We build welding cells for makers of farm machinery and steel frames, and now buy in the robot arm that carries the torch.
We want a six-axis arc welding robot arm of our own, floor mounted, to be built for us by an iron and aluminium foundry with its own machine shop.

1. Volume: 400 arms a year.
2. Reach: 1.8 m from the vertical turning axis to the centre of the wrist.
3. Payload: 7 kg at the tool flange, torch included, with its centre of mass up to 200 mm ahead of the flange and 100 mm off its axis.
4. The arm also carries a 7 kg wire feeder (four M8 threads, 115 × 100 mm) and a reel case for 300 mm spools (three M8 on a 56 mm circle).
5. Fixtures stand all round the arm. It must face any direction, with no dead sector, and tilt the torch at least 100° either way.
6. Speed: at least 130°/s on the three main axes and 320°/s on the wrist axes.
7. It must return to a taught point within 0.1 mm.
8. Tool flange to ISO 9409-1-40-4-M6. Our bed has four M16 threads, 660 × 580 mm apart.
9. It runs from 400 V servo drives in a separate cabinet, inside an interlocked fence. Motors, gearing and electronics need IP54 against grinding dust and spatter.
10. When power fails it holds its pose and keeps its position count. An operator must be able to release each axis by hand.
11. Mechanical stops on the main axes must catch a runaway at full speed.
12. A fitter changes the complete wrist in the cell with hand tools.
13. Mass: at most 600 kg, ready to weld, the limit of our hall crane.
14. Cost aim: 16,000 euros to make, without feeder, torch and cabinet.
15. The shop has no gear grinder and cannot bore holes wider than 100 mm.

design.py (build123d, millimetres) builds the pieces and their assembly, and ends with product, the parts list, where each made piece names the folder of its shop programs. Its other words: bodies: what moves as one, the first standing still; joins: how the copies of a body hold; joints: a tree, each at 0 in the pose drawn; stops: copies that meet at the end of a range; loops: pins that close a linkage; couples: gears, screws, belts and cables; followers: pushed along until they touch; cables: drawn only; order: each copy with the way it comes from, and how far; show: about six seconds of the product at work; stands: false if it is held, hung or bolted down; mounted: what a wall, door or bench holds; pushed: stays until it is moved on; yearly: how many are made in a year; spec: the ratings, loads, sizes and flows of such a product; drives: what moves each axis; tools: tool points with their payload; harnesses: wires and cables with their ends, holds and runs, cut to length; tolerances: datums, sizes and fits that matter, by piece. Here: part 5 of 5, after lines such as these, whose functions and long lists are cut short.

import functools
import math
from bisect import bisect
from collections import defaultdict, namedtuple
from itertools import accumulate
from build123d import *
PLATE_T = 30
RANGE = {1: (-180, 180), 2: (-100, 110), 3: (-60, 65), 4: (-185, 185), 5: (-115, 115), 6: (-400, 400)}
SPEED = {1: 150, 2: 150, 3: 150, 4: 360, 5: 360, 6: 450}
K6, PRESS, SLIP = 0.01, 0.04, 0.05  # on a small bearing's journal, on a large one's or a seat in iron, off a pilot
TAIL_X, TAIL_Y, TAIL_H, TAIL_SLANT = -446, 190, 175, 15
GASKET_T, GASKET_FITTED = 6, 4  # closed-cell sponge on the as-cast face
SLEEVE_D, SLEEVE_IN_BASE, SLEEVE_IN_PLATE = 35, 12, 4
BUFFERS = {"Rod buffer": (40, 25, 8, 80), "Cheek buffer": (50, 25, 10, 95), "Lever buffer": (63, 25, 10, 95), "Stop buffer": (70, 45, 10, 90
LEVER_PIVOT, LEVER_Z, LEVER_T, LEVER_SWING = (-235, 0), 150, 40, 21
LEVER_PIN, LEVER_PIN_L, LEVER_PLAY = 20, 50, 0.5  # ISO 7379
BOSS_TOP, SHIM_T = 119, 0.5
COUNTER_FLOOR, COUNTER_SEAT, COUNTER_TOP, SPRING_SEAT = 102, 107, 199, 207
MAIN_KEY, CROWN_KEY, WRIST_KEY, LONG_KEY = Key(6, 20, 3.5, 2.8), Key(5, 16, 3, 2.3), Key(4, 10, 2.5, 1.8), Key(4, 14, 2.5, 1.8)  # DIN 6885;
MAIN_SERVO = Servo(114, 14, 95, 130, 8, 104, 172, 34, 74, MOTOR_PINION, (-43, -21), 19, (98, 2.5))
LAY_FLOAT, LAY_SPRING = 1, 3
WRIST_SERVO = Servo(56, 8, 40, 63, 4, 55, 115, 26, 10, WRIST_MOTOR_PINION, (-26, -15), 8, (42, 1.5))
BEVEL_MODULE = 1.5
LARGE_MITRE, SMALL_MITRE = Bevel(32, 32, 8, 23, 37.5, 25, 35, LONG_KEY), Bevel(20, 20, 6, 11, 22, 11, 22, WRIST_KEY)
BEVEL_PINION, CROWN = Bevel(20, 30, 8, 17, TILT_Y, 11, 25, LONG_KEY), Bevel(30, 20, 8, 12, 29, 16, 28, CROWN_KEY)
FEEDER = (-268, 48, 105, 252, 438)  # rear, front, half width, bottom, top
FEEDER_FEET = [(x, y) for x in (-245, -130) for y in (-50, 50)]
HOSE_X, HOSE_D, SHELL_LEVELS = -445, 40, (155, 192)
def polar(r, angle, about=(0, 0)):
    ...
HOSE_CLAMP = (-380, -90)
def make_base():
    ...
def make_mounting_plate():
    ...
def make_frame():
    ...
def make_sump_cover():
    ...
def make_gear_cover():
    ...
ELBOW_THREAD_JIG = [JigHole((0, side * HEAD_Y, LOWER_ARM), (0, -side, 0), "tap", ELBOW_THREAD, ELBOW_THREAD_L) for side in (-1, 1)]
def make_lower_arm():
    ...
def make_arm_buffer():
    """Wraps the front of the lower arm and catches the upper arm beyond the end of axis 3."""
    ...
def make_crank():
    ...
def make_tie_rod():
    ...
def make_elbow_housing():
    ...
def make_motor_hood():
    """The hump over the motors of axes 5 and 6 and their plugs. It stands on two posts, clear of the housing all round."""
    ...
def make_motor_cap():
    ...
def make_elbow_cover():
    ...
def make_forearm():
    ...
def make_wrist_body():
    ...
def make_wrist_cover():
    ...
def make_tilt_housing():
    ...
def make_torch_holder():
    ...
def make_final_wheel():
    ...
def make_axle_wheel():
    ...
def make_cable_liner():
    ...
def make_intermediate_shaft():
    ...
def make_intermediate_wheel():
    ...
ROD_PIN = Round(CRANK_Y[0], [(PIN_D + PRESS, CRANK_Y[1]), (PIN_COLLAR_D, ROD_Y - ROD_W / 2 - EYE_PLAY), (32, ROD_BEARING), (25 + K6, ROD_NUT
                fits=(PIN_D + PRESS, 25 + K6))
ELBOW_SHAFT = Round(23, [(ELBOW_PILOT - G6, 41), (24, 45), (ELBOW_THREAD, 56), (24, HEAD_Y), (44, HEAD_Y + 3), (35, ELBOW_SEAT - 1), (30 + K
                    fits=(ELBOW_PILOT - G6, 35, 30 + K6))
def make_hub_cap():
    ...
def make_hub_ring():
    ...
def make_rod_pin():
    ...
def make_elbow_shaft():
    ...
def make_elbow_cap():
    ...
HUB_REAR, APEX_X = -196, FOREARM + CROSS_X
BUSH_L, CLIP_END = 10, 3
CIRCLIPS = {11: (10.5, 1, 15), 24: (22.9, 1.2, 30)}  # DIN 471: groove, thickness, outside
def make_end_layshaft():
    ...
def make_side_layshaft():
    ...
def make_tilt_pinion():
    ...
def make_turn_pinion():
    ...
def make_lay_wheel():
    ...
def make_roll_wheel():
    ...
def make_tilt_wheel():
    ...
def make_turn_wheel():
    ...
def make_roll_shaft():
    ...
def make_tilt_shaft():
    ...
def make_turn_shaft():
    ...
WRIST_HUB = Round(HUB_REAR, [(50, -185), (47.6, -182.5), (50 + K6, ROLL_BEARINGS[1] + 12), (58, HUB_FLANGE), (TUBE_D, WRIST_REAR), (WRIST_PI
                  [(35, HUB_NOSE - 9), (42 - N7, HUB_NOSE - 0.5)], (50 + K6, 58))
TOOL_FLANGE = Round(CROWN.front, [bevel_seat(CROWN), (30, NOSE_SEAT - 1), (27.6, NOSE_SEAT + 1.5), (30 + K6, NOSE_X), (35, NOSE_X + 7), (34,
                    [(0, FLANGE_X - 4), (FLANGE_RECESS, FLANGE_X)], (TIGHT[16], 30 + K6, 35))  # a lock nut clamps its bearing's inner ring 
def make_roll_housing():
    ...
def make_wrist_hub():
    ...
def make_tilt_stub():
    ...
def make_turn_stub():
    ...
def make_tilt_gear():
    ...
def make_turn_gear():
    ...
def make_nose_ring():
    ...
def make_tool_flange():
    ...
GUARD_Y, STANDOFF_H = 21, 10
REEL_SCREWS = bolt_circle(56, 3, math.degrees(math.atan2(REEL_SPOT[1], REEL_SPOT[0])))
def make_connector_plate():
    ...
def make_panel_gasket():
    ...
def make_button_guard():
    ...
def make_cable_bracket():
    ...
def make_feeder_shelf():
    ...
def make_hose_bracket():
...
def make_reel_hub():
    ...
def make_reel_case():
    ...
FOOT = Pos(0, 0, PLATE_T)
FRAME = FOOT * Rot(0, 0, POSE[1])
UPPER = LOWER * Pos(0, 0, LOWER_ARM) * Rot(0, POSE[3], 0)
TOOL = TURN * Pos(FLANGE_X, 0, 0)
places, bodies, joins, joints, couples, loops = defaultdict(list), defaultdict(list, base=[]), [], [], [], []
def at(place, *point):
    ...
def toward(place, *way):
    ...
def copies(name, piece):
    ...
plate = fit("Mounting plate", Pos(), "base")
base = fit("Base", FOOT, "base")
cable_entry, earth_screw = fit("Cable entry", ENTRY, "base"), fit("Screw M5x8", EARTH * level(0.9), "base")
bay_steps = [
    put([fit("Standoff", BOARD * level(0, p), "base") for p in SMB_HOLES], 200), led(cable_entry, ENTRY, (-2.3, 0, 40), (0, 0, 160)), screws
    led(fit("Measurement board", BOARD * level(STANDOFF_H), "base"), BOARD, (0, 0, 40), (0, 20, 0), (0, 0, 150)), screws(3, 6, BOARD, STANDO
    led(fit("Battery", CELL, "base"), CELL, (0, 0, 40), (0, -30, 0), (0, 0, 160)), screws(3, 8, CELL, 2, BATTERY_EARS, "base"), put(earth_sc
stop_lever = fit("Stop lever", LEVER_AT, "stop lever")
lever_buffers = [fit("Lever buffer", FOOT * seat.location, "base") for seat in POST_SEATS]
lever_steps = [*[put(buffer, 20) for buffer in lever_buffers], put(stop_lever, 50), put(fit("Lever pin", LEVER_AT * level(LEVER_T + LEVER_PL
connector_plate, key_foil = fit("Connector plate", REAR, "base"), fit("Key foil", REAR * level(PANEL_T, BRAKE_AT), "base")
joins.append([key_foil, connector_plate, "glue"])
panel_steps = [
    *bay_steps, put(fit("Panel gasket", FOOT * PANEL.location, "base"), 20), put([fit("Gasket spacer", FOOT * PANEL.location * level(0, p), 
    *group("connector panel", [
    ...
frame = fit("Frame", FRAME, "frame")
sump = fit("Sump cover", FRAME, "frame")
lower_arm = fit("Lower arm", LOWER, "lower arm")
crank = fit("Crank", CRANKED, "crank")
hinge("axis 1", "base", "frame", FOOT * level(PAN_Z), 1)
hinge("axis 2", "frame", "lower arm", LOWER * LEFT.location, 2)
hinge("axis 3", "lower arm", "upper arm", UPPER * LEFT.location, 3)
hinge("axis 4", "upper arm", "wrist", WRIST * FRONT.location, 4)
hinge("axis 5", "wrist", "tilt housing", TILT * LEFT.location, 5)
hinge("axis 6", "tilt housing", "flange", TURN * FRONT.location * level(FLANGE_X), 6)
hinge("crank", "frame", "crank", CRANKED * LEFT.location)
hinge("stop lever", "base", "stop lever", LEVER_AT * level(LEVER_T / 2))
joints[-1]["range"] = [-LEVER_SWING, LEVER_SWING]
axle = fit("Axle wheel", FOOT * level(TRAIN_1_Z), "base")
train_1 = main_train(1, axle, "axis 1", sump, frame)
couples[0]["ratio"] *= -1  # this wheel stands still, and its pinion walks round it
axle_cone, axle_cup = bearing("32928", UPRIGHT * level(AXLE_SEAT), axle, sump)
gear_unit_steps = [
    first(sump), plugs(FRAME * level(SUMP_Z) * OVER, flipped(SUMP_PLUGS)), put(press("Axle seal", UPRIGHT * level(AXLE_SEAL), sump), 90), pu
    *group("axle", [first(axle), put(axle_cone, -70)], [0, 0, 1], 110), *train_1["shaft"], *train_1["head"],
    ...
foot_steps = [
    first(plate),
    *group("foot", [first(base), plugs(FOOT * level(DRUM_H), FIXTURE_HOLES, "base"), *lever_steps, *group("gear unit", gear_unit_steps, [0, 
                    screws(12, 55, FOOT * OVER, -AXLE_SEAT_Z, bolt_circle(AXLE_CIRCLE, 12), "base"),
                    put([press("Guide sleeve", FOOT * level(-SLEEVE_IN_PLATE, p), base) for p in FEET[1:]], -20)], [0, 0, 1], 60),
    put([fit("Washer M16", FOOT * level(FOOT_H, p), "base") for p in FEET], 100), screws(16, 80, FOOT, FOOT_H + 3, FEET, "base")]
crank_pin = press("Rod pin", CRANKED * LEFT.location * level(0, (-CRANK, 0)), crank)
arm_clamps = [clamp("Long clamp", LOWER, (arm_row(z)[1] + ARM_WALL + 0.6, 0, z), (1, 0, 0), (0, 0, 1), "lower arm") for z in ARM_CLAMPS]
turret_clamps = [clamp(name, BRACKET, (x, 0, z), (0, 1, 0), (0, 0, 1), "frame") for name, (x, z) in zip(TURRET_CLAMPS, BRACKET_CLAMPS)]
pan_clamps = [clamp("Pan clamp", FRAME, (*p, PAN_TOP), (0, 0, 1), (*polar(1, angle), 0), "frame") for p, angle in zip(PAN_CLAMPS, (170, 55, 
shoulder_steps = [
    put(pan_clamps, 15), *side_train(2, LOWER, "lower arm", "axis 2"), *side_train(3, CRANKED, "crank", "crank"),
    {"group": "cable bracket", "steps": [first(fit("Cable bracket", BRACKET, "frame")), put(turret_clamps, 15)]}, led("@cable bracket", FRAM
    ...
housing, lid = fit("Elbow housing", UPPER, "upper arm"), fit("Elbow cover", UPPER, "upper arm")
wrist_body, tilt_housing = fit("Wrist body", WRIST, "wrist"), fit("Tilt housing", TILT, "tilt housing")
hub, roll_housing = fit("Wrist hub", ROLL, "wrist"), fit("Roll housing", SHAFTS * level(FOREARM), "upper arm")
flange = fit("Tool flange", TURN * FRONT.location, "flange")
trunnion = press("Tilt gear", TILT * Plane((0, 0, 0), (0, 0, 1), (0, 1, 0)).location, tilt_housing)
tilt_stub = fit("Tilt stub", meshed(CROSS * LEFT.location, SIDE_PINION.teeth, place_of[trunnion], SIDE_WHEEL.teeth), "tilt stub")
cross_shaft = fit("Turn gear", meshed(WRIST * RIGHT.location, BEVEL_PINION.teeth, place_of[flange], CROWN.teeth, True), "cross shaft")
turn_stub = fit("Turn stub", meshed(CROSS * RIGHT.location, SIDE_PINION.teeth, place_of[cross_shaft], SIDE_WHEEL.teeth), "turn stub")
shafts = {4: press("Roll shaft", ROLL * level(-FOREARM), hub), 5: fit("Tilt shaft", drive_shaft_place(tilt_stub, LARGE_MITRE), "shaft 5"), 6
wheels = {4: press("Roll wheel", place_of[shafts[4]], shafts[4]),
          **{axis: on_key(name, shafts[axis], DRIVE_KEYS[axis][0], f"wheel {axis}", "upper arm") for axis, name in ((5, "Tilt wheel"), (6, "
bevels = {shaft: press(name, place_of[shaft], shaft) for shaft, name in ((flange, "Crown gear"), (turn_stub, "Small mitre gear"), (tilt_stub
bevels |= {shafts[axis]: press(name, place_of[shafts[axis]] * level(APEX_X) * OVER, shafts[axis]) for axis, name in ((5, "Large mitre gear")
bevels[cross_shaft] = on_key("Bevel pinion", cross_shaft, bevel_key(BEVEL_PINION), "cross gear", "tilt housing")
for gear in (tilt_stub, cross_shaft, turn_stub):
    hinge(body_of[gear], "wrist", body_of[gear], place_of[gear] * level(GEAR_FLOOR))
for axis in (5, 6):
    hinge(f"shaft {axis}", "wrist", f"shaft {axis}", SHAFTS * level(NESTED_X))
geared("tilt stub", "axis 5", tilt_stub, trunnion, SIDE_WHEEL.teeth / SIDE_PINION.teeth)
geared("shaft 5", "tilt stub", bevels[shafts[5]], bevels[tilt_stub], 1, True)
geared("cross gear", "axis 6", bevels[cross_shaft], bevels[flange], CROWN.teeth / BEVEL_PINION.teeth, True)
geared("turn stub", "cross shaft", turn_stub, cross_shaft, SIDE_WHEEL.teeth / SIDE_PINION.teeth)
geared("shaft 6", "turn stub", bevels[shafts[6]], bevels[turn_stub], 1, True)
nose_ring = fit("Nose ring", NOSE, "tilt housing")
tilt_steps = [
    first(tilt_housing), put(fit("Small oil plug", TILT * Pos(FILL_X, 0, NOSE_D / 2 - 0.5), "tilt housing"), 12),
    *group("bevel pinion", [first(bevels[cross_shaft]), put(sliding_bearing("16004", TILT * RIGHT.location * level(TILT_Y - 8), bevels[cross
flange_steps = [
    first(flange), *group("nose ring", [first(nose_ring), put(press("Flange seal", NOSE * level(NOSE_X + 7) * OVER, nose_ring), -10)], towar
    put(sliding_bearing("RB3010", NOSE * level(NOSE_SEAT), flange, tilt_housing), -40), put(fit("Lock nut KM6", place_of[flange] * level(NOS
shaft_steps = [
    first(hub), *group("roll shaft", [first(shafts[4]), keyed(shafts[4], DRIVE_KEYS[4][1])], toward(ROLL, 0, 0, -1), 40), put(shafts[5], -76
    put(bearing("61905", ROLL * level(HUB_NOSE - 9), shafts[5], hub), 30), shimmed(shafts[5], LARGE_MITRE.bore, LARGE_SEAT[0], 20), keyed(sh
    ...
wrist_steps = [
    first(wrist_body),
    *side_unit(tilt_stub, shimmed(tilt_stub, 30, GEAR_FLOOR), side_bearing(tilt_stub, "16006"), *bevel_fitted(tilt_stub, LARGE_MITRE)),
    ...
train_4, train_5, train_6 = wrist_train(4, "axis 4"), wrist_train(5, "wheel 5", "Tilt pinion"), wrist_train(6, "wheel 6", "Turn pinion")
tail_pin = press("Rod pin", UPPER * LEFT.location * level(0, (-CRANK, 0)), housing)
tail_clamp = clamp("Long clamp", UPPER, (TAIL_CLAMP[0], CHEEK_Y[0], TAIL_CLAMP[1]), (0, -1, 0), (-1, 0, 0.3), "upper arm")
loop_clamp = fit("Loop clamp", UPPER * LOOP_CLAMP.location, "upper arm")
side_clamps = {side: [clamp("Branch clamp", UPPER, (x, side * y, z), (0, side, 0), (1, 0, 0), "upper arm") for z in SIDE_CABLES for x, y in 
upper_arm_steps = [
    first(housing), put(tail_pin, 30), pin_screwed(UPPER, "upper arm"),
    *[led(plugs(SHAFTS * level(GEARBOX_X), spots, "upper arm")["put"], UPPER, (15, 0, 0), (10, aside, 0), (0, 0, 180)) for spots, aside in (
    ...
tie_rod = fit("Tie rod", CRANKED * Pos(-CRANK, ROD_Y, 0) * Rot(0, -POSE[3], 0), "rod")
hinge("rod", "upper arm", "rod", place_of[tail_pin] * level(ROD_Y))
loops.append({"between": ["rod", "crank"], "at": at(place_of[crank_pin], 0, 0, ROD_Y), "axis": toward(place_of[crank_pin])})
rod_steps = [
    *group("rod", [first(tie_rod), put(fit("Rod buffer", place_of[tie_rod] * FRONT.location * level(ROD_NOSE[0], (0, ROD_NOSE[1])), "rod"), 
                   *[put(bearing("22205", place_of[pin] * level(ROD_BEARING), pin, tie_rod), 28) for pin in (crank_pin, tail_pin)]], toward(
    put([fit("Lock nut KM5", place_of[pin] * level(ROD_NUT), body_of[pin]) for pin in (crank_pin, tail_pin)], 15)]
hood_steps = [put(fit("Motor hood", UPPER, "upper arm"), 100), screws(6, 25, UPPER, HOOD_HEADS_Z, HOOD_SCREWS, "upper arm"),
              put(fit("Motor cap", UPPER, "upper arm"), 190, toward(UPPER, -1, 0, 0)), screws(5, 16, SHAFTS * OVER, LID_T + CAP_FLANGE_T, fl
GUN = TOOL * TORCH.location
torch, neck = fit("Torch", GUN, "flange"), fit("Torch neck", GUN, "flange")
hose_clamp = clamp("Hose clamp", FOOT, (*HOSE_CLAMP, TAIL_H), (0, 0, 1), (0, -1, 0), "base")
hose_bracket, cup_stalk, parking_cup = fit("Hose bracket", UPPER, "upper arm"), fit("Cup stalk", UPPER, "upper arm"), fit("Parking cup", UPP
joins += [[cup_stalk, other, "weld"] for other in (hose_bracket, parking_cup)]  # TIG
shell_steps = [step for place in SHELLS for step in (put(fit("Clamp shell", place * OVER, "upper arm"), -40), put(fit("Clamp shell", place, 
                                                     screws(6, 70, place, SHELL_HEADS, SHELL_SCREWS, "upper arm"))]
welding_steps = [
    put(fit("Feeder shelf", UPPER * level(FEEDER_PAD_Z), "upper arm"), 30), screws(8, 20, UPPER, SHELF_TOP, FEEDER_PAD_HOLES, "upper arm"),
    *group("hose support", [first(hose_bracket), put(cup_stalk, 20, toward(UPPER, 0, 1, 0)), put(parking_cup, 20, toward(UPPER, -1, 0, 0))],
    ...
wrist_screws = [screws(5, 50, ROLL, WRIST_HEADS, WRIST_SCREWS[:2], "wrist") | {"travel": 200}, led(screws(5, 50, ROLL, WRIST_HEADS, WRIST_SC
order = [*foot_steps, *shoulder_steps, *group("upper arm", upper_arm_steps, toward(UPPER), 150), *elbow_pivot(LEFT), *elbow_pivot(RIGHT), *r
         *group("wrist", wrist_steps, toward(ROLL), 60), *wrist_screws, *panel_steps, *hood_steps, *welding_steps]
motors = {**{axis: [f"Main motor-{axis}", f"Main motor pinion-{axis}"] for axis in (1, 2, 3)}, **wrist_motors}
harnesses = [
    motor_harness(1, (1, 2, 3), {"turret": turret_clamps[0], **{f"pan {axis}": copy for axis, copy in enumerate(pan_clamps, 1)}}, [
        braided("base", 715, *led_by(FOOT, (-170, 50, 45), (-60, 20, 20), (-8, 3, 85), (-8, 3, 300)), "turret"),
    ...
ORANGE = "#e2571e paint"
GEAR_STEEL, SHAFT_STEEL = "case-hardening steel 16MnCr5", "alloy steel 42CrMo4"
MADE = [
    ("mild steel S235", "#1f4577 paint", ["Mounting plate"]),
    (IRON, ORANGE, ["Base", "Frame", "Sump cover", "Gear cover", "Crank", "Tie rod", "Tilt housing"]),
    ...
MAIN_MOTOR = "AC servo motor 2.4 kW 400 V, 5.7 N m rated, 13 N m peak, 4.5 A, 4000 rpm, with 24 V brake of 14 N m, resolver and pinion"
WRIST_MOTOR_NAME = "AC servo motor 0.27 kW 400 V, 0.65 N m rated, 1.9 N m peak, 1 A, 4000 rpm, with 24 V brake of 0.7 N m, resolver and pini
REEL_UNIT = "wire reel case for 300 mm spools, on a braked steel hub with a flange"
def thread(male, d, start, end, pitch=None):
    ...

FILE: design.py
def bought(name, material, finish, grams, *threads):
    return {"bought": name, "material": material, "finish": finish, "grams": grams, **({"threads": list(threads)} if threads else {})}


def bearing_entry(size, ring):
    bore, outside, wide, *cup = BEARINGS[size]
    kind = ("taper roller bearing" if cup else "cylindrical roller bearing" if size in ROLLER_BEARINGS else "sealed spherical roller bearing" if size in SPHERICAL_BEARINGS
            else "crossed roller bearing" if size.startswith("RB") else "sealed ball bearing")
    play = ", clearance C3" if size in ("22205", "61824", "61905", "61910") else ""  # these are tight on both rings
    with_rollers = (ring == "inner") == bool(cup)
    ring_grams = round(bearing_ring(size, ring == "outer").volume * (0.0055 if with_rollers else 0.0078), 1)
    return bought(f"{kind} {size}, {bore} x {outside} x {wide}{play}", "bearing steel 100Cr6", "ground steel", ring_grams)


pieces = {
    **{name: {"folder": name.lower().replace(" ", "_"), "material": material, "finish": finish} for material, finish, names in MADE for name in names},
    **{name: {"bought": "ISO4762 " + name.split()[1]} for name in places if name.startswith("Screw")},
    **{name: {"bought": "ISO2338 " + name.split()[1]} for name in places if name.startswith("Dowel")},
    **{name: bearing_entry(*name.split()[1:]) for name in places if name.startswith("Bearing")},
    **{name: bought("rotary shaft seal %d x %d x %d, type A, FKM" % size, "rubber FKM", "black rubber", size[1] * size[2] // 20) for name, size in SEALS.items()},
    **{f"Lock nut {size}": bought(f"self-locking bearing lock nut {size}, M{d}x1.5", "steel", "steel", outside * wide // 6, thread(False, d, [0, 0, 0], [0, 0, wide], 1.5)) for size, (d, outside, wide) in LOCK_NUTS.items()},
    **{name: bought(f"lined cable clamp {bore} mm on a {high} mm post, M6 stud", "steel", "black plastic" if bore < 40 else "zinc steel", bore // 2 + high // 2, thread(True, 6, [0, 0, 0], [0, 0, -7])) for name, (bore, high) in CLAMPS.items()},
    **{f"Key {k.width}x{k.length}": bought(f"parallel key DIN6885 A {k.width} x {k.width} x {k.length}, quenched and tempered", SHAFT_STEEL, "steel", round(k.width**2 * k.length / 140, 1)) for k in (MAIN_KEY, CROWN_KEY, WRIST_KEY, LONG_KEY)},
    **{f"{hand} wrist motor": bought(WRIST_MOTOR_NAME + hand.lower(), "aluminium", ORANGE, 1550) for hand in ("Left", "Right")},
    **{f"{hand} wrist motor pinion": bought(WRIST_MOTOR_NAME + hand.lower(), "hardened steel", "ground steel", 40) for hand in ("Left", "Right")},
    **{f"Circlip {d}": {"bought": f"external circlip DIN471 {d} x {thick}", "material": "spring steel", "finish": "blackened steel", "flexible": True} for d, (_, thick, _) in CIRCLIPS.items()},
    **{f"Shim {d}": bought(f"laminated shim ring {d} x {outside}, peeled to about {thick}", "steel", "steel", round((outside**2 - d**2) * thick / 160, 1)) for d, (outside, thick) in SHIMS.items()},
    **{name: bought(f"polyurethane stop buffer {d} x {high}, {shore} Shore A, M{stud} stud", "rubber", "#e2571e plastic" if name == "Cheek buffer" else "black rubber", d * d * high // 900, thread(True, stud, [0, 0, 0], [0, 0, -14])) for name, (d, high, stud, shore) in BUFFERS.items()},
    **{name: bought(f"bevel gear, module {BEVEL_MODULE}, {gear.teeth} teeth for {gear.mate}, case-hardened and lapped in pairs, hub, {gear.bore} bore and keyway to order", "hardened steel", "ground steel", grams)
       for name, gear, grams in (("Large mitre gear", LARGE_MITRE, 75), ("Small mitre gear", SMALL_MITRE, 30), ("Bevel pinion", BEVEL_PINION, 45), ("Crown gear", CROWN, 95))},
    "Main motor": bought(MAIN_MOTOR, "aluminium", ORANGE, 8300),
    "Main motor pinion": bought(MAIN_MOTOR, "hardened steel", "ground steel", 180),
    "Backlash spring": bought("crest-to-crest wave spring 33 x 39.5 with shim ends, free height 24, 83 N at 8", "spring steel", "blackened steel", 8),
    "Layshaft spring": bought("crest-to-crest wave spring 21 x 25.5 with shim ends, free height 6, 20 N at 3", "spring steel", "blackened steel", 2),
    "Tolerance ring": bought("tolerance ring 150 x 153 x 18, standard series for bearings, waves squeezed 0.3, about 40 kN/mm across", "stainless spring steel 301", "stainless steel", 28),
    "Hub dowel": bought("hardened pull dowel ISO8735 8 x 32, tapped M5", "hardened steel", "ground steel", 11),
    "Lever pin": bought("shoulder screw ISO7379 20 x 50, M16", "steel", "blackened steel", 230, thread(True, 16, [0, 0, -LEVER_PIN_L], [0, 0, -LEVER_PIN_L - 22])),
    "Cable entry": bought("split cable entry frame IP65 with gasket and two gripping grommets, 17 and 14, for made-up harnesses", "PA6", "black plastic", 70),
    "Bush": bought("sintered bush 12 x 16 x 10", "sintered bronze", "bronze", 6),
    "Guide sleeve": bought("hardened locating sleeve 17 x 35 x 16", "steel", "steel", 92),
    "Preload shim": bought("laminated shim ring 90 x 100, peeled to about 0.5 to preload the taper roller bearings", "steel", "steel", 6),
    "Main motor ring": {"bought": "ORING %gx%g" % MAIN_SERVO.ring, "material": "rubber NBR"},
    "Wrist motor ring": {"bought": "ORING %gx%g" % WRIST_SERVO.ring, "material": "rubber NBR"},
    "Gasket spacer": bought("spacer sleeve 5.3 x 8 x 4", "steel", "zinc steel", 0.9),
    "Buffer sleeve": bought("flanged compression limiter for M6", "steel", "zinc steel", 2.7),
    "Key foil": bought("self-adhesive polyester key foil with six embossed domes", "PET", "black plastic", 0.7),
    "Washer M16": {"bought": "ISO7089 M16"},
    "Countersunk screw": {"bought": "ISO10642 M5x12"},
    "Set screw": {"bought": "ISO4026 M6x8"},
    "Oil plug": bought("magnetic screw plug M12 with sealing collar", "steel", "zinc steel", 14, thread(True, 12, [0, 0, 0], [0, 0, -12])),
    "Small oil plug": bought("headless screw plug M8 x 8, hexagon socket, coated with sealant", "steel", "zinc steel", 3, thread(True, 8, [0, 0, 0], [0, 0, -8])),
    "Standoff": bought("male-female hexagon standoff M3 x 10 + 6", "brass", "brass", 2.5, thread(True, 3, [0, 0, 0], [0, 0, -6]), thread(False, 3, [0, 0, STANDOFF_H], [0, 0, STANDOFF_H - 7])),
    "Spacer": bought("hexagon standoff M3 x 10, tapped through", "brass", "brass", 2, thread(False, 3, [0, 0, 0], [0, 0, STANDOFF_H])),
    "Power socket": bought("heavy-duty bulkhead socket, 40 poles 500 V 10 A, with gasket, earth terminal and plug-in rear modules", "aluminium", "grey paint", 240),
    "Signal socket": bought("M23 flange socket, 12 poles, with gasket and plug-in rear module", "brass", "nickel", 60),
    "Battery": bought("lithium primary battery pack 7.2 V 7.7 Ah with fuse, in a screw-on case", "ABS", "black plastic", 130),
    "Wire feeder": bought("robot wire feeder, four-roll drive 42 V, on insulating feet", "steel", "#1b1d1f paint", 7000, *[thread(False, 8, [*p, SHELF_TOP], [*p, SHELF_TOP + 14]) for p in FEEDER_FEET]),
    "Clamp shell": bought("half shell of a pipe clamp DIN3015-1, group 6, for 40 mm", "PP", "black plastic", 40),
    "Torch": bought("insulated MIG robot torch body 400 A with its hose pack", "brass", "#33343c plastic", 650, thread(False, 16, [0, 0, NECK_SEAT], [0, 0, NECK_SEAT - 14], 1)),
    "Torch neck": bought("MIG torch neck 400 A, 36 degrees, with union nut and contact tip", "brass", "chrome", 280, thread(True, 16, [0, 0, NECK_SEAT], [0, 0, NECK_SEAT - 12], 1)),
    "Gas nozzle": bought("push-on gas nozzle 25 x 70 for a MIG torch", "copper", "#7a4a42 paint", 110),
    "Reel hub": bought(REEL_UNIT, "steel", "zinc steel", 900, *[thread(False, 8, [*p, 0], [*p, REEL_FOOT]) for p in REEL_SCREWS]),
    "Reel case": bought(REEL_UNIT, "PP", "black plastic", 1300),
}
pieces["Elbow shaft"]["threads"] = [thread(True, ELBOW_SHAFT.outside[k][0], *[[0, 0, z] for _, z in ELBOW_SHAFT.outside[k - 1:k + 1][::way]], pitch) for k, way, pitch in ((2, 1, 2), (8, -1, 1.5))]
pieces["Rod pin"]["threads"] = [thread(True, 25, *[[0, 0, z] for _, z in ROD_PIN.outside[:-3:-1]], 1.5)]
pieces["Wrist hub"]["threads"] = [thread(True, 50, [0, 0, HUB_REAR], [0, 0, WRIST_HUB.outside[0][1]], 1.5)]
pieces["Tool flange"]["threads"] = [thread(True, 30, *[[0, 0, z] for _, z in TOOL_FLANGE.outside[:2]], 1.5)]
pieces["Lower arm"]["threads"] = [thread(False, h.d, list(h.at), list(Vector(h.at) + Vector(h.along) * h.depth)) for h in ELBOW_THREAD_JIG]

# Rated and peak. Motors and gears give 5.7 x 157.4 x 0.95 = 852 N m and, at ratios of 52.5, 55 and 51.6 in the wrist, 0.65 x 52 x 0.9 = 30 N m; the drives' current limits hold axes 3 and 6, and every peak, to these values.
TORQUE = {1: (850, 1500), 2: (850, 1500), 3: (650, 1000), 4: (30, 40), 5: (30, 40), 6: (12, 15)}
COUPLED = {3: "axis 2", 5: "axis 4", 6: "axis 5"}  # the motor of axis 6 turns with axis 4 too

# The feeder's motor lead, with its spare length coiled beside the torch hose
SPARE_LEAD = [((FEEDER[1] + 18, 55, 300), (1, 0, 0)),
              *[((x, 66 + 3 * k, z), (-math.sin(math.radians(a)), 0, math.cos(math.radians(a)))) for k, a in enumerate(range(-90, 451, 90)) for x, z in [polar(55 + 7 * k, a, (175, 345 + 4 * k))]],
              ((FEEDER[1] + 18, 60, 400), (-1, 0, 0))]
# The lead of the torch's gas valve, coiled under the torch hose
VALVE_LEAD = [((FEEDER[1] + 18, -60, 300), (1, 0, 0)),
              *[((x, -62 + 4 * k, z), (-math.sin(math.radians(a)), 0, math.cos(math.radians(a)))) for k, a in enumerate(range(-90, 271, 90)) for x, z in [polar(42, a, (190, 292))]],
              ((240, -5, 252), (0, 1, 0)), ((185, 30, 262), (-1, 0, 0)), ((FEEDER[1] + 18, -25, 290), (-1, 0, 0))]
# The torch hose is 1.25 m long and hangs free, and the wrist's travel needs 1.17 m of it. Its slack lies in a bow to the left
TORCH_HOSE = [(FEEDER_OUTLET, (1, 0, 0)), ((335, 110, 380), (1, 1.1, -0.3)), ((590, 310, 355), (1, 0.15, 0.05)), ((830, 235, 330), (1, -0.8, -0.35))]
# The hose pack hangs free for 2.4 m, and its hanger is never more than 1.95 m from the clamp on the base: this bight pays out as the arm reaches and slews
HOSE_RESERVE = [((-590, 385, 420), (-0.05, 0.2, -1)), ((-570, 250, 130), (0.2, -1, 0)), ((-525, 70, 300), (0.1, -0.3, 1)), ((-470, -90, 430), (0.35, -1, 0)), ((-420, -215, 320), (0.3, 0, -1))]


def hose(d, finish, *stations):
    return {"d": d, "finish": finish, "through": [[body, at(place, *point), toward(place, *way)] for body, place, point, way in stations]}


if __name__ == "__main__":
    assembly = Compound(children=[
        *copies("Mounting plate", make_mounting_plate()),  # Mounting plate
        *copies("Base", make_base()),  # Base
        *copies("Long clamp", cable_clamp("Long clamp")),  # Long clamp
        *copies("Standoff", make_standoff()),  # Standoff
        *copies("Measurement board", make_measurement_board()),  # Measurement board
        *copies("Battery", make_battery()),  # Battery
        *copies("Cable entry", make_cable_entry()),  # Cable entry
        *copies("Stop lever", make_stop_lever()),  # Stop lever
        *copies("Lever pin", make_lever_pin()),  # Lever pin
        *copies("Lever buffer", stud_buffer("Lever buffer")),  # Lever buffer
        *copies("Connector plate", make_connector_plate()),  # Connector plate
        *copies("Key foil", make_key_foil()),  # Key foil
        *copies("Panel gasket", make_panel_gasket()),  # Panel gasket
        *copies("Gasket spacer", sleeve(5.3, 8, GASKET_FITTED)),  # Gasket spacer
        *copies("Power socket", make_power_socket()),  # Power socket
        *copies("Signal socket", make_signal_socket()),  # Signal socket
        *copies("Spacer", make_spacer()),  # Spacer
        *copies("Brake board", make_brake_board()),  # Brake board
        *copies("Button guard", make_button_guard()),  # Button guard
        *copies("Frame", make_frame()),  # Frame
        *copies("Sump cover", make_sump_cover()),  # Sump cover
        *copies("Lower arm", make_lower_arm()),  # Lower arm
        *copies("Crank", make_crank()),  # Crank
        *copies("Axle wheel", make_axle_wheel()),  # Axle wheel
        *copies("Cable liner", make_cable_liner()),  # Cable liner
        *copies("Intermediate shaft", make_intermediate_shaft()),  # Intermediate shaft
        *copies("Intermediate wheel", make_intermediate_wheel()),  # Intermediate wheel
        *copies("Main motor", servo_case(MAIN_SERVO)),  # Main motor
        *copies("Main motor pinion", servo_rotor(MAIN_SERVO)),  # Main motor pinion
        *copies("Backlash spring", wave_spring(33, 39.5, SPRING_SEAT - COUNTER_TOP)),  # Backlash spring
        *copies("Key 6x20", parallel_key(MAIN_KEY)),  # Key 6x20
        *copies("Preload shim", sleeve(90.4, 99.8, SHIM_T)),  # Preload shim
        *copies("Hub seal", shaft_seal("Hub seal")),  # Hub seal
        *copies("Main motor ring", motor_ring(MAIN_SERVO)),  # Main motor ring
        *copies("Small oil plug", socket_plug(8, 8)),  # Small oil plug
        *copies("Dowel 8x20", dowel(8, 20)),  # Dowel 8x20
        *copies("Axle seal", shaft_seal("Axle seal")),  # Axle seal
        *copies("Guide sleeve", sleeve(17, SLEEVE_D, SLEEVE_IN_BASE + SLEEVE_IN_PLATE)),  # Guide sleeve
        *copies("Washer M16", sleeve(17, 30, 3)),  # Washer M16
        *copies("Rod pin", make_rod_pin()),  # Rod pin
        *copies("Short clamp", cable_clamp("Short clamp")),  # Short clamp
        *copies("Trunk clamp", cable_clamp("Trunk clamp")),  # Trunk clamp
        *copies("Pan clamp", cable_clamp("Pan clamp")),  # Pan clamp
        *copies("Branch clamp", cable_clamp("Branch clamp")),  # Branch clamp
        *copies("Loop clamp", cable_clamp("Loop clamp")),  # Loop clamp
        *copies("Final wheel", make_final_wheel()),  # Final wheel
        *copies("Gear cover", make_gear_cover()),  # Gear cover
        *copies("Shoulder seal", shaft_seal("Shoulder seal")),  # Shoulder seal
        *copies("Hub cap", make_hub_cap()),  # Hub cap
        *copies("Oil plug", socket_plug(12, 12, 17)),  # Oil plug
        *copies("Cable bracket", make_cable_bracket()),  # Cable bracket
        *copies("Stop buffer", stud_buffer("Stop buffer")),  # Stop buffer
        *copies("Cheek buffer", stud_buffer("Cheek buffer")),  # Cheek buffer
        *copies("Rod buffer", stud_buffer("Rod buffer")),  # Rod buffer
        *copies("Arm buffer", make_arm_buffer()),  # Arm buffer
        *copies("Buffer sleeve", make_buffer_sleeve()),  # Buffer sleeve
        *copies("Hub ring", make_hub_ring()),  # Hub ring
        *copies("Tolerance ring", make_tolerance_ring()),  # Tolerance ring
        *copies("Hub dowel", make_hub_dowel()),  # Hub dowel
        *copies("Elbow housing", make_elbow_housing()),  # Elbow housing
        *copies("Elbow cover", make_elbow_cover()),  # Elbow cover
        *copies("Motor hood", make_motor_hood()),  # Motor hood
        *copies("Motor cap", make_motor_cap()),  # Motor cap
        *copies("Wrist body", make_wrist_body()),  # Wrist body
        *copies("Tilt housing", make_tilt_housing()),  # Tilt housing
        *copies("Wrist hub", make_wrist_hub()),  # Wrist hub
        *copies("Roll housing", make_roll_housing()),  # Roll housing
        *copies("Tool flange", make_tool_flange()),  # Tool flange
        *copies("Tilt gear", make_tilt_gear()),  # Tilt gear
        *copies("Turn gear", make_turn_gear()),  # Turn gear
        *copies("Tilt stub", make_tilt_stub()),  # Tilt stub
        *copies("Turn stub", make_turn_stub()),  # Turn stub
        *copies("Roll shaft", make_roll_shaft()),  # Roll shaft
        *copies("Tilt shaft", make_tilt_shaft()),  # Tilt shaft
        *copies("Turn shaft", make_turn_shaft()),  # Turn shaft
        *copies("Roll wheel", make_roll_wheel()),  # Roll wheel
        *copies("Tilt wheel", make_tilt_wheel()),  # Tilt wheel
        *copies("Turn wheel", make_turn_wheel()),  # Turn wheel
        *copies("Small mitre gear", bevel_gear(SMALL_MITRE)),  # Small mitre gear
        *copies("Large mitre gear", bevel_gear(LARGE_MITRE)),  # Large mitre gear
        *copies("Bevel pinion", make_bevel_pinion()),  # Bevel pinion
        *copies("Crown gear", bevel_gear(CROWN)),  # Crown gear
        *copies("Shim 11", shim(11)),  # Shim 11
        *copies("Shim 16", shim(16)),  # Shim 16
        *copies("Shim 20", shim(20)),  # Shim 20
        *copies("Shim 24", shim(24)),  # Shim 24
        *copies("Shim 25", shim(25)),  # Shim 25
        *copies("Shim 30", shim(30)),  # Shim 30
        *copies("Nose ring", make_nose_ring()),  # Nose ring
        *copies("Key 4x10", parallel_key(WRIST_KEY)),  # Key 4x10
        *copies("Flange seal", shaft_seal("Flange seal")),  # Flange seal
        *copies("Key 4x14", parallel_key(LONG_KEY)),  # Key 4x14
        *copies("Key 5x16", parallel_key(CROWN_KEY)),  # Key 5x16
        *copies("Bush", sleeve(12, 16 + PRESS, BUSH_L)),  # Bush
        *copies("Circlip 11", circlip(11)),  # Circlip 11
        *copies("Wrist cover", make_wrist_cover()),  # Wrist cover
        *copies("Dowel 4x12", dowel(4, 12)),  # Dowel 4x12
        *copies("Roll seal", shaft_seal("Roll seal")),  # Roll seal
        *copies("Lock nut KM10", lock_nut("KM10")),  # Lock nut KM10
        *copies("End layshaft", make_end_layshaft()),  # End layshaft
        *copies("Lay wheel", make_lay_wheel()),  # Lay wheel
        *copies("Right wrist motor", servo_case(WRIST_SERVO)),  # Right wrist motor
        *copies("Right wrist motor pinion", servo_rotor(WRIST_SERVO)),  # Right wrist motor pinion
        *copies("Wrist motor ring", motor_ring(WRIST_SERVO)),  # Wrist motor ring
        *copies("Side layshaft", make_side_layshaft()),  # Side layshaft
        *copies("Tilt pinion", make_tilt_pinion()),  # Tilt pinion
        *copies("Turn pinion", make_turn_pinion()),  # Turn pinion
        *copies("Layshaft spring", wave_spring(21, 25.5, LAY_SPRING)),  # Layshaft spring
        *copies("Left wrist motor", servo_case(WRIST_SERVO, -1)),  # Left wrist motor
        *copies("Left wrist motor pinion", servo_rotor(WRIST_SERVO)),  # Left wrist motor pinion
        *copies("Forearm", make_forearm()),  # Forearm
        *copies("Countersunk screw", make_countersunk_screw()),  # Countersunk screw
        *copies("Circlip 24", circlip(24)),  # Circlip 24
        *copies("Tie rod", make_tie_rod()),  # Tie rod
        *copies("Lock nut KM5", lock_nut("KM5")),  # Lock nut KM5
        *copies("Lock nut KM6", lock_nut("KM6")),  # Lock nut KM6
        *copies("Torch", make_torch()),  # Torch
        *copies("Torch neck", make_torch_neck()),  # Torch neck
        *copies("Hose clamp", cable_clamp("Hose clamp")),  # Hose clamp
        *copies("Feeder shelf", make_feeder_shelf()),  # Feeder shelf
        *copies("Hose bracket", make_hose_bracket()),  # Hose bracket
        *copies("Cup stalk", make_cup_stalk()),  # Cup stalk
        *copies("Parking cup", make_parking_cup()),  # Parking cup
        *copies("Clamp shell", make_clamp_shell()),  # Clamp shell
        *copies("Wire feeder", make_wire_feeder()),  # Wire feeder
        *copies("Reel plate", make_reel_plate()),  # Reel plate
        *copies("Reel hub", make_reel_hub()),  # Reel hub
        *copies("Reel case", make_reel_case()),  # Reel case
        *copies("Dowel 6x12", dowel(6, 12)),  # Dowel 6x12
        *copies("Torch holder", make_torch_holder()),  # Torch holder
        *copies("Set screw", socket_plug(6, 8)),  # Set screw
        *copies("Gas nozzle", make_gas_nozzle()),  # Gas nozzle
        *copies("Elbow shaft", make_elbow_shaft()),  # Elbow shaft
        *copies("Elbow seal", shaft_seal("Elbow seal")),  # Elbow seal
        *copies("Elbow cap", make_elbow_cap()),  # Elbow cap
        *copies("Bearing NUB203 inner", bearing_ring("NUB203", outer=False)),  # Bearing NUB203 inner
        *copies("Bearing NUB203 outer", bearing_ring("NUB203", outer=True)),  # Bearing NUB203 outer
        *copies("Bearing NJ203 inner", bearing_ring("NJ203", outer=False)),  # Bearing NJ203 inner
        *copies("Bearing NJ203 outer", bearing_ring("NJ203", outer=True)),  # Bearing NJ203 outer
        *copies("Bearing 32914 inner", bearing_ring("32914", outer=False)),  # Bearing 32914 inner
        *copies("Bearing 32914 outer", bearing_ring("32914", outer=True)),  # Bearing 32914 outer
        *copies("Bearing 32928 inner", bearing_ring("32928", outer=False)),  # Bearing 32928 inner

        *copies("Bearing 32928 outer", bearing_ring("32928", outer=True)),  # Bearing 32928 outer
        *copies("Bearing 32924 inner", bearing_ring("32924", outer=False)),  # Bearing 32924 inner
        *copies("Bearing 32924 outer", bearing_ring("32924", outer=True)),  # Bearing 32924 outer
        *copies("Bearing 61824 inner", bearing_ring("61824", outer=False)),  # Bearing 61824 inner
        *copies("Bearing 61824 outer", bearing_ring("61824", outer=True)),  # Bearing 61824 outer
        *copies("Bearing 16004 inner", bearing_ring("16004", outer=False)),  # Bearing 16004 inner
        *copies("Bearing 16004 outer", bearing_ring("16004", outer=True)),  # Bearing 16004 outer
        *copies("Bearing RB3010 inner", bearing_ring("RB3010", outer=False)),  # Bearing RB3010 inner
        *copies("Bearing RB3010 outer", bearing_ring("RB3010", outer=True)),  # Bearing RB3010 outer
        *copies("Bearing 61905 inner", bearing_ring("61905", outer=False)),  # Bearing 61905 inner
        *copies("Bearing 61905 outer", bearing_ring("61905", outer=True)),  # Bearing 61905 outer
        *copies("Bearing 6902 inner", bearing_ring("6902", outer=False)),  # Bearing 6902 inner
        *copies("Bearing 6902 outer", bearing_ring("6902", outer=True)),  # Bearing 6902 outer
        *copies("Bearing 61806 inner", bearing_ring("61806", outer=False)),  # Bearing 61806 inner
        *copies("Bearing 61806 outer", bearing_ring("61806", outer=True)),  # Bearing 61806 outer
        *copies("Bearing 16006 inner", bearing_ring("16006", outer=False)),  # Bearing 16006 inner
        *copies("Bearing 16006 outer", bearing_ring("16006", outer=True)),  # Bearing 16006 outer
        *copies("Bearing 61910 inner", bearing_ring("61910", outer=False)),  # Bearing 61910 inner
        *copies("Bearing 61910 outer", bearing_ring("61910", outer=True)),  # Bearing 61910 outer
        *copies("Bearing 6000 inner", bearing_ring("6000", outer=False)),  # Bearing 6000 inner
        *copies("Bearing 6000 outer", bearing_ring("6000", outer=True)),  # Bearing 6000 outer
        *copies("Bearing 61807 inner", bearing_ring("61807", outer=False)),  # Bearing 61807 inner
        *copies("Bearing 61807 outer", bearing_ring("61807", outer=True)),  # Bearing 61807 outer
        *copies("Bearing 22205 inner", bearing_ring("22205", outer=False)),  # Bearing 22205 inner
        *copies("Bearing 22205 outer", bearing_ring("22205", outer=True)),  # Bearing 22205 outer
        *copies("Bearing 32006 inner", bearing_ring("32006", outer=False)),  # Bearing 32006 inner
        *copies("Bearing 32006 outer", bearing_ring("32006", outer=True)),  # Bearing 32006 outer
        *copies("Screw M3x6", cap_screw(3, 6)),  # Screw M3x6
        *copies("Screw M3x8", cap_screw(3, 8)),  # Screw M3x8
        *copies("Screw M3x12", cap_screw(3, 12)),  # Screw M3x12
        *copies("Screw M4x16", cap_screw(4, 16)),  # Screw M4x16
        *copies("Screw M5x8", cap_screw(5, 8)),  # Screw M5x8
        *copies("Screw M5x16", cap_screw(5, 16)),  # Screw M5x16
        *copies("Screw M5x20", cap_screw(5, 20)),  # Screw M5x20
        *copies("Screw M5x25", cap_screw(5, 25)),  # Screw M5x25
        *copies("Screw M5x50", cap_screw(5, 50)),  # Screw M5x50
        *copies("Screw M6x12", cap_screw(6, 12)),  # Screw M6x12
        *copies("Screw M6x16", cap_screw(6, 16)),  # Screw M6x16
        *copies("Screw M6x20", cap_screw(6, 20)),  # Screw M6x20
        *copies("Screw M6x25", cap_screw(6, 25)),  # Screw M6x25
        *copies("Screw M6x70", cap_screw(6, 70)),  # Screw M6x70
        *copies("Screw M8x20", cap_screw(8, 20)),  # Screw M8x20
        *copies("Screw M8x25", cap_screw(8, 25)),  # Screw M8x25
        *copies("Screw M8x30", cap_screw(8, 30)),  # Screw M8x30
        *copies("Screw M8x40", cap_screw(8, 40)),  # Screw M8x40
        *copies("Screw M10x45", cap_screw(10, 45)),  # Screw M10x45
        *copies("Screw M12x55", cap_screw(12, 55)),  # Screw M12x55
        *copies("Screw M16x80", cap_screw(16, 80)),  # Screw M16x80
    ])

product = {
    "name": "Six-axis arc welding robot",
    "yearly": 400,
    "pieces": pieces,
    "bodies": dict(bodies),
    # The gear chambers of axes 1 to 3 hold oil. Those of elbow and wrist hold fluid grease behind sealed bearings, in place of an oil bath
    "joins": joins,
    "joints": joints,
    "couples": couples,
    "loops": loops,
    "followers": [{"joint": "stop lever", "between": [stop_lever, sump], "pushed": True}],
    "stops": [{"joint": "stop lever", "at": side * LEVER_SWING, "between": [stop_lever, buffer]} for side, buffer in zip((-1, 1), lever_buffers)],
    "drives": [{"joint": f"axis {axis}", "by": motors[axis], "rated": TORQUE[axis][0], "peak": TORQUE[axis][1], "speed": SPEED[axis], "brake": True,
                **({"with": COUPLED[axis]} if axis in COUPLED else {})} for axis in RANGE],
    "tools": [{"on": flange, "at": at(TOOL), "payload_kg": 7}],
    "harnesses": harnesses,
    # The welding outfit's wire conduit from the reel, and its ready-made hose packs for current, gas and control, each drawn as one hose without its cores
    "cables": [
        hose(10, "black rubber", ("upper arm", UPPER, WIRE_INLET, (-1, 0, 0)), ("upper arm", UPPER, (-895, 140, 60), (-0.2, 0.2, -1)),
             ("frame", FRAME, (-560, 280, 955), (1, 0.15, -0.25)), ("frame", FRAME, REEL_OUTLET, (1, 0, 0))),
        hose(27, "black rubber", *[("upper arm", UPPER, *station) for station in TORCH_HOSE], ("flange", GUN, (0, 0, TORCH_TAIL), (0, 0, 1))),
        *[hose(7, "black rubber", *[("upper arm", UPPER, *station) for station in lead]) for lead in (SPARE_LEAD, VALVE_LEAD)],
        hose(HOSE_D, "black rubber", ("upper arm", UPPER, FEEDER_INLET, (-1, 0, 0)), ("upper arm", UPPER, (HOSE_X, 0, 250), (0, 0, -1)), ("upper arm", UPPER, (HOSE_X, 0, 130), (0, 0, -1)),
             *[("frame", FRAME, *station) for station in HOSE_RESERVE[:2]], *[("base", FOOT, *station) for station in HOSE_RESERVE[2:]], ("base", FOOT, (*HOSE_CLAMP, TAIL_H + CLAMPS["Hose clamp"][1]), (0, 1, 0)),
             ("base", FOOT, (-400, 200, 190), (-0.15, 1, -0.4)), ("base", FOOT, (-450, 520, 20 - PLATE_T), (-0.15, 1, 0))),
    ],
    "order": order,
    # The dowel holes of each cover and of the wrist hub go right through, and the last reamer passes through both pieces while they are screwed together
    "tolerances": {"together": [["Frame", "Sump cover"], ["Frame", "Gear cover"], ["Elbow housing", "Elbow cover"], ["Wrist body", "Wrist cover"], ["Wrist body", "Wrist hub"]]},
    "show": [
        {"move": {"axis 1": -30, "axis 2": 28, "axis 3": 5, "axis 4": 25, "axis 5": 5, "axis 6": -50}, "seconds": 1.3},
        {"move": {"axis 1": -30, "axis 2": 40, "axis 3": 2, "axis 4": 40, "axis 5": -10, "axis 6": -60}, "seconds": 0.6},
        {"move": {"axis 1": 0, "axis 2": 29, "axis 3": 17, "axis 4": 0, "axis 5": -20, "axis 6": 0}, "seconds": 1.2, "steady": True},
        {"move": {"axis 1": 30, "axis 2": 40, "axis 3": 2, "axis 4": -40, "axis 5": -10, "axis 6": 60}, "seconds": 1.2, "steady": True},
        {"move": {"axis 1": 20, "axis 2": 25, "axis 3": -47, "axis 4": 0, "axis 5": 45, "axis 6": 0}, "seconds": 1},
        {"move": {f"axis {axis}": 0 for axis in RANGE}, "seconds": 1},
    ],
    "stands": False,
    "mounted": [plate],
    # 380 kg of robot, with 115 kg of mounting plate and an estimated 15 kg of welding equipment
    # IP54 holds for motors, gear chambers and the bay of the boards. The cable way drains through the base, between its feet
    # Crank and rod have no guard: the robot works inside an interlocked fence
    "spec": {"grams": 510000, "volts": 400, "ip": 54, "mates": [[flange, "PCD 40"]]},
}
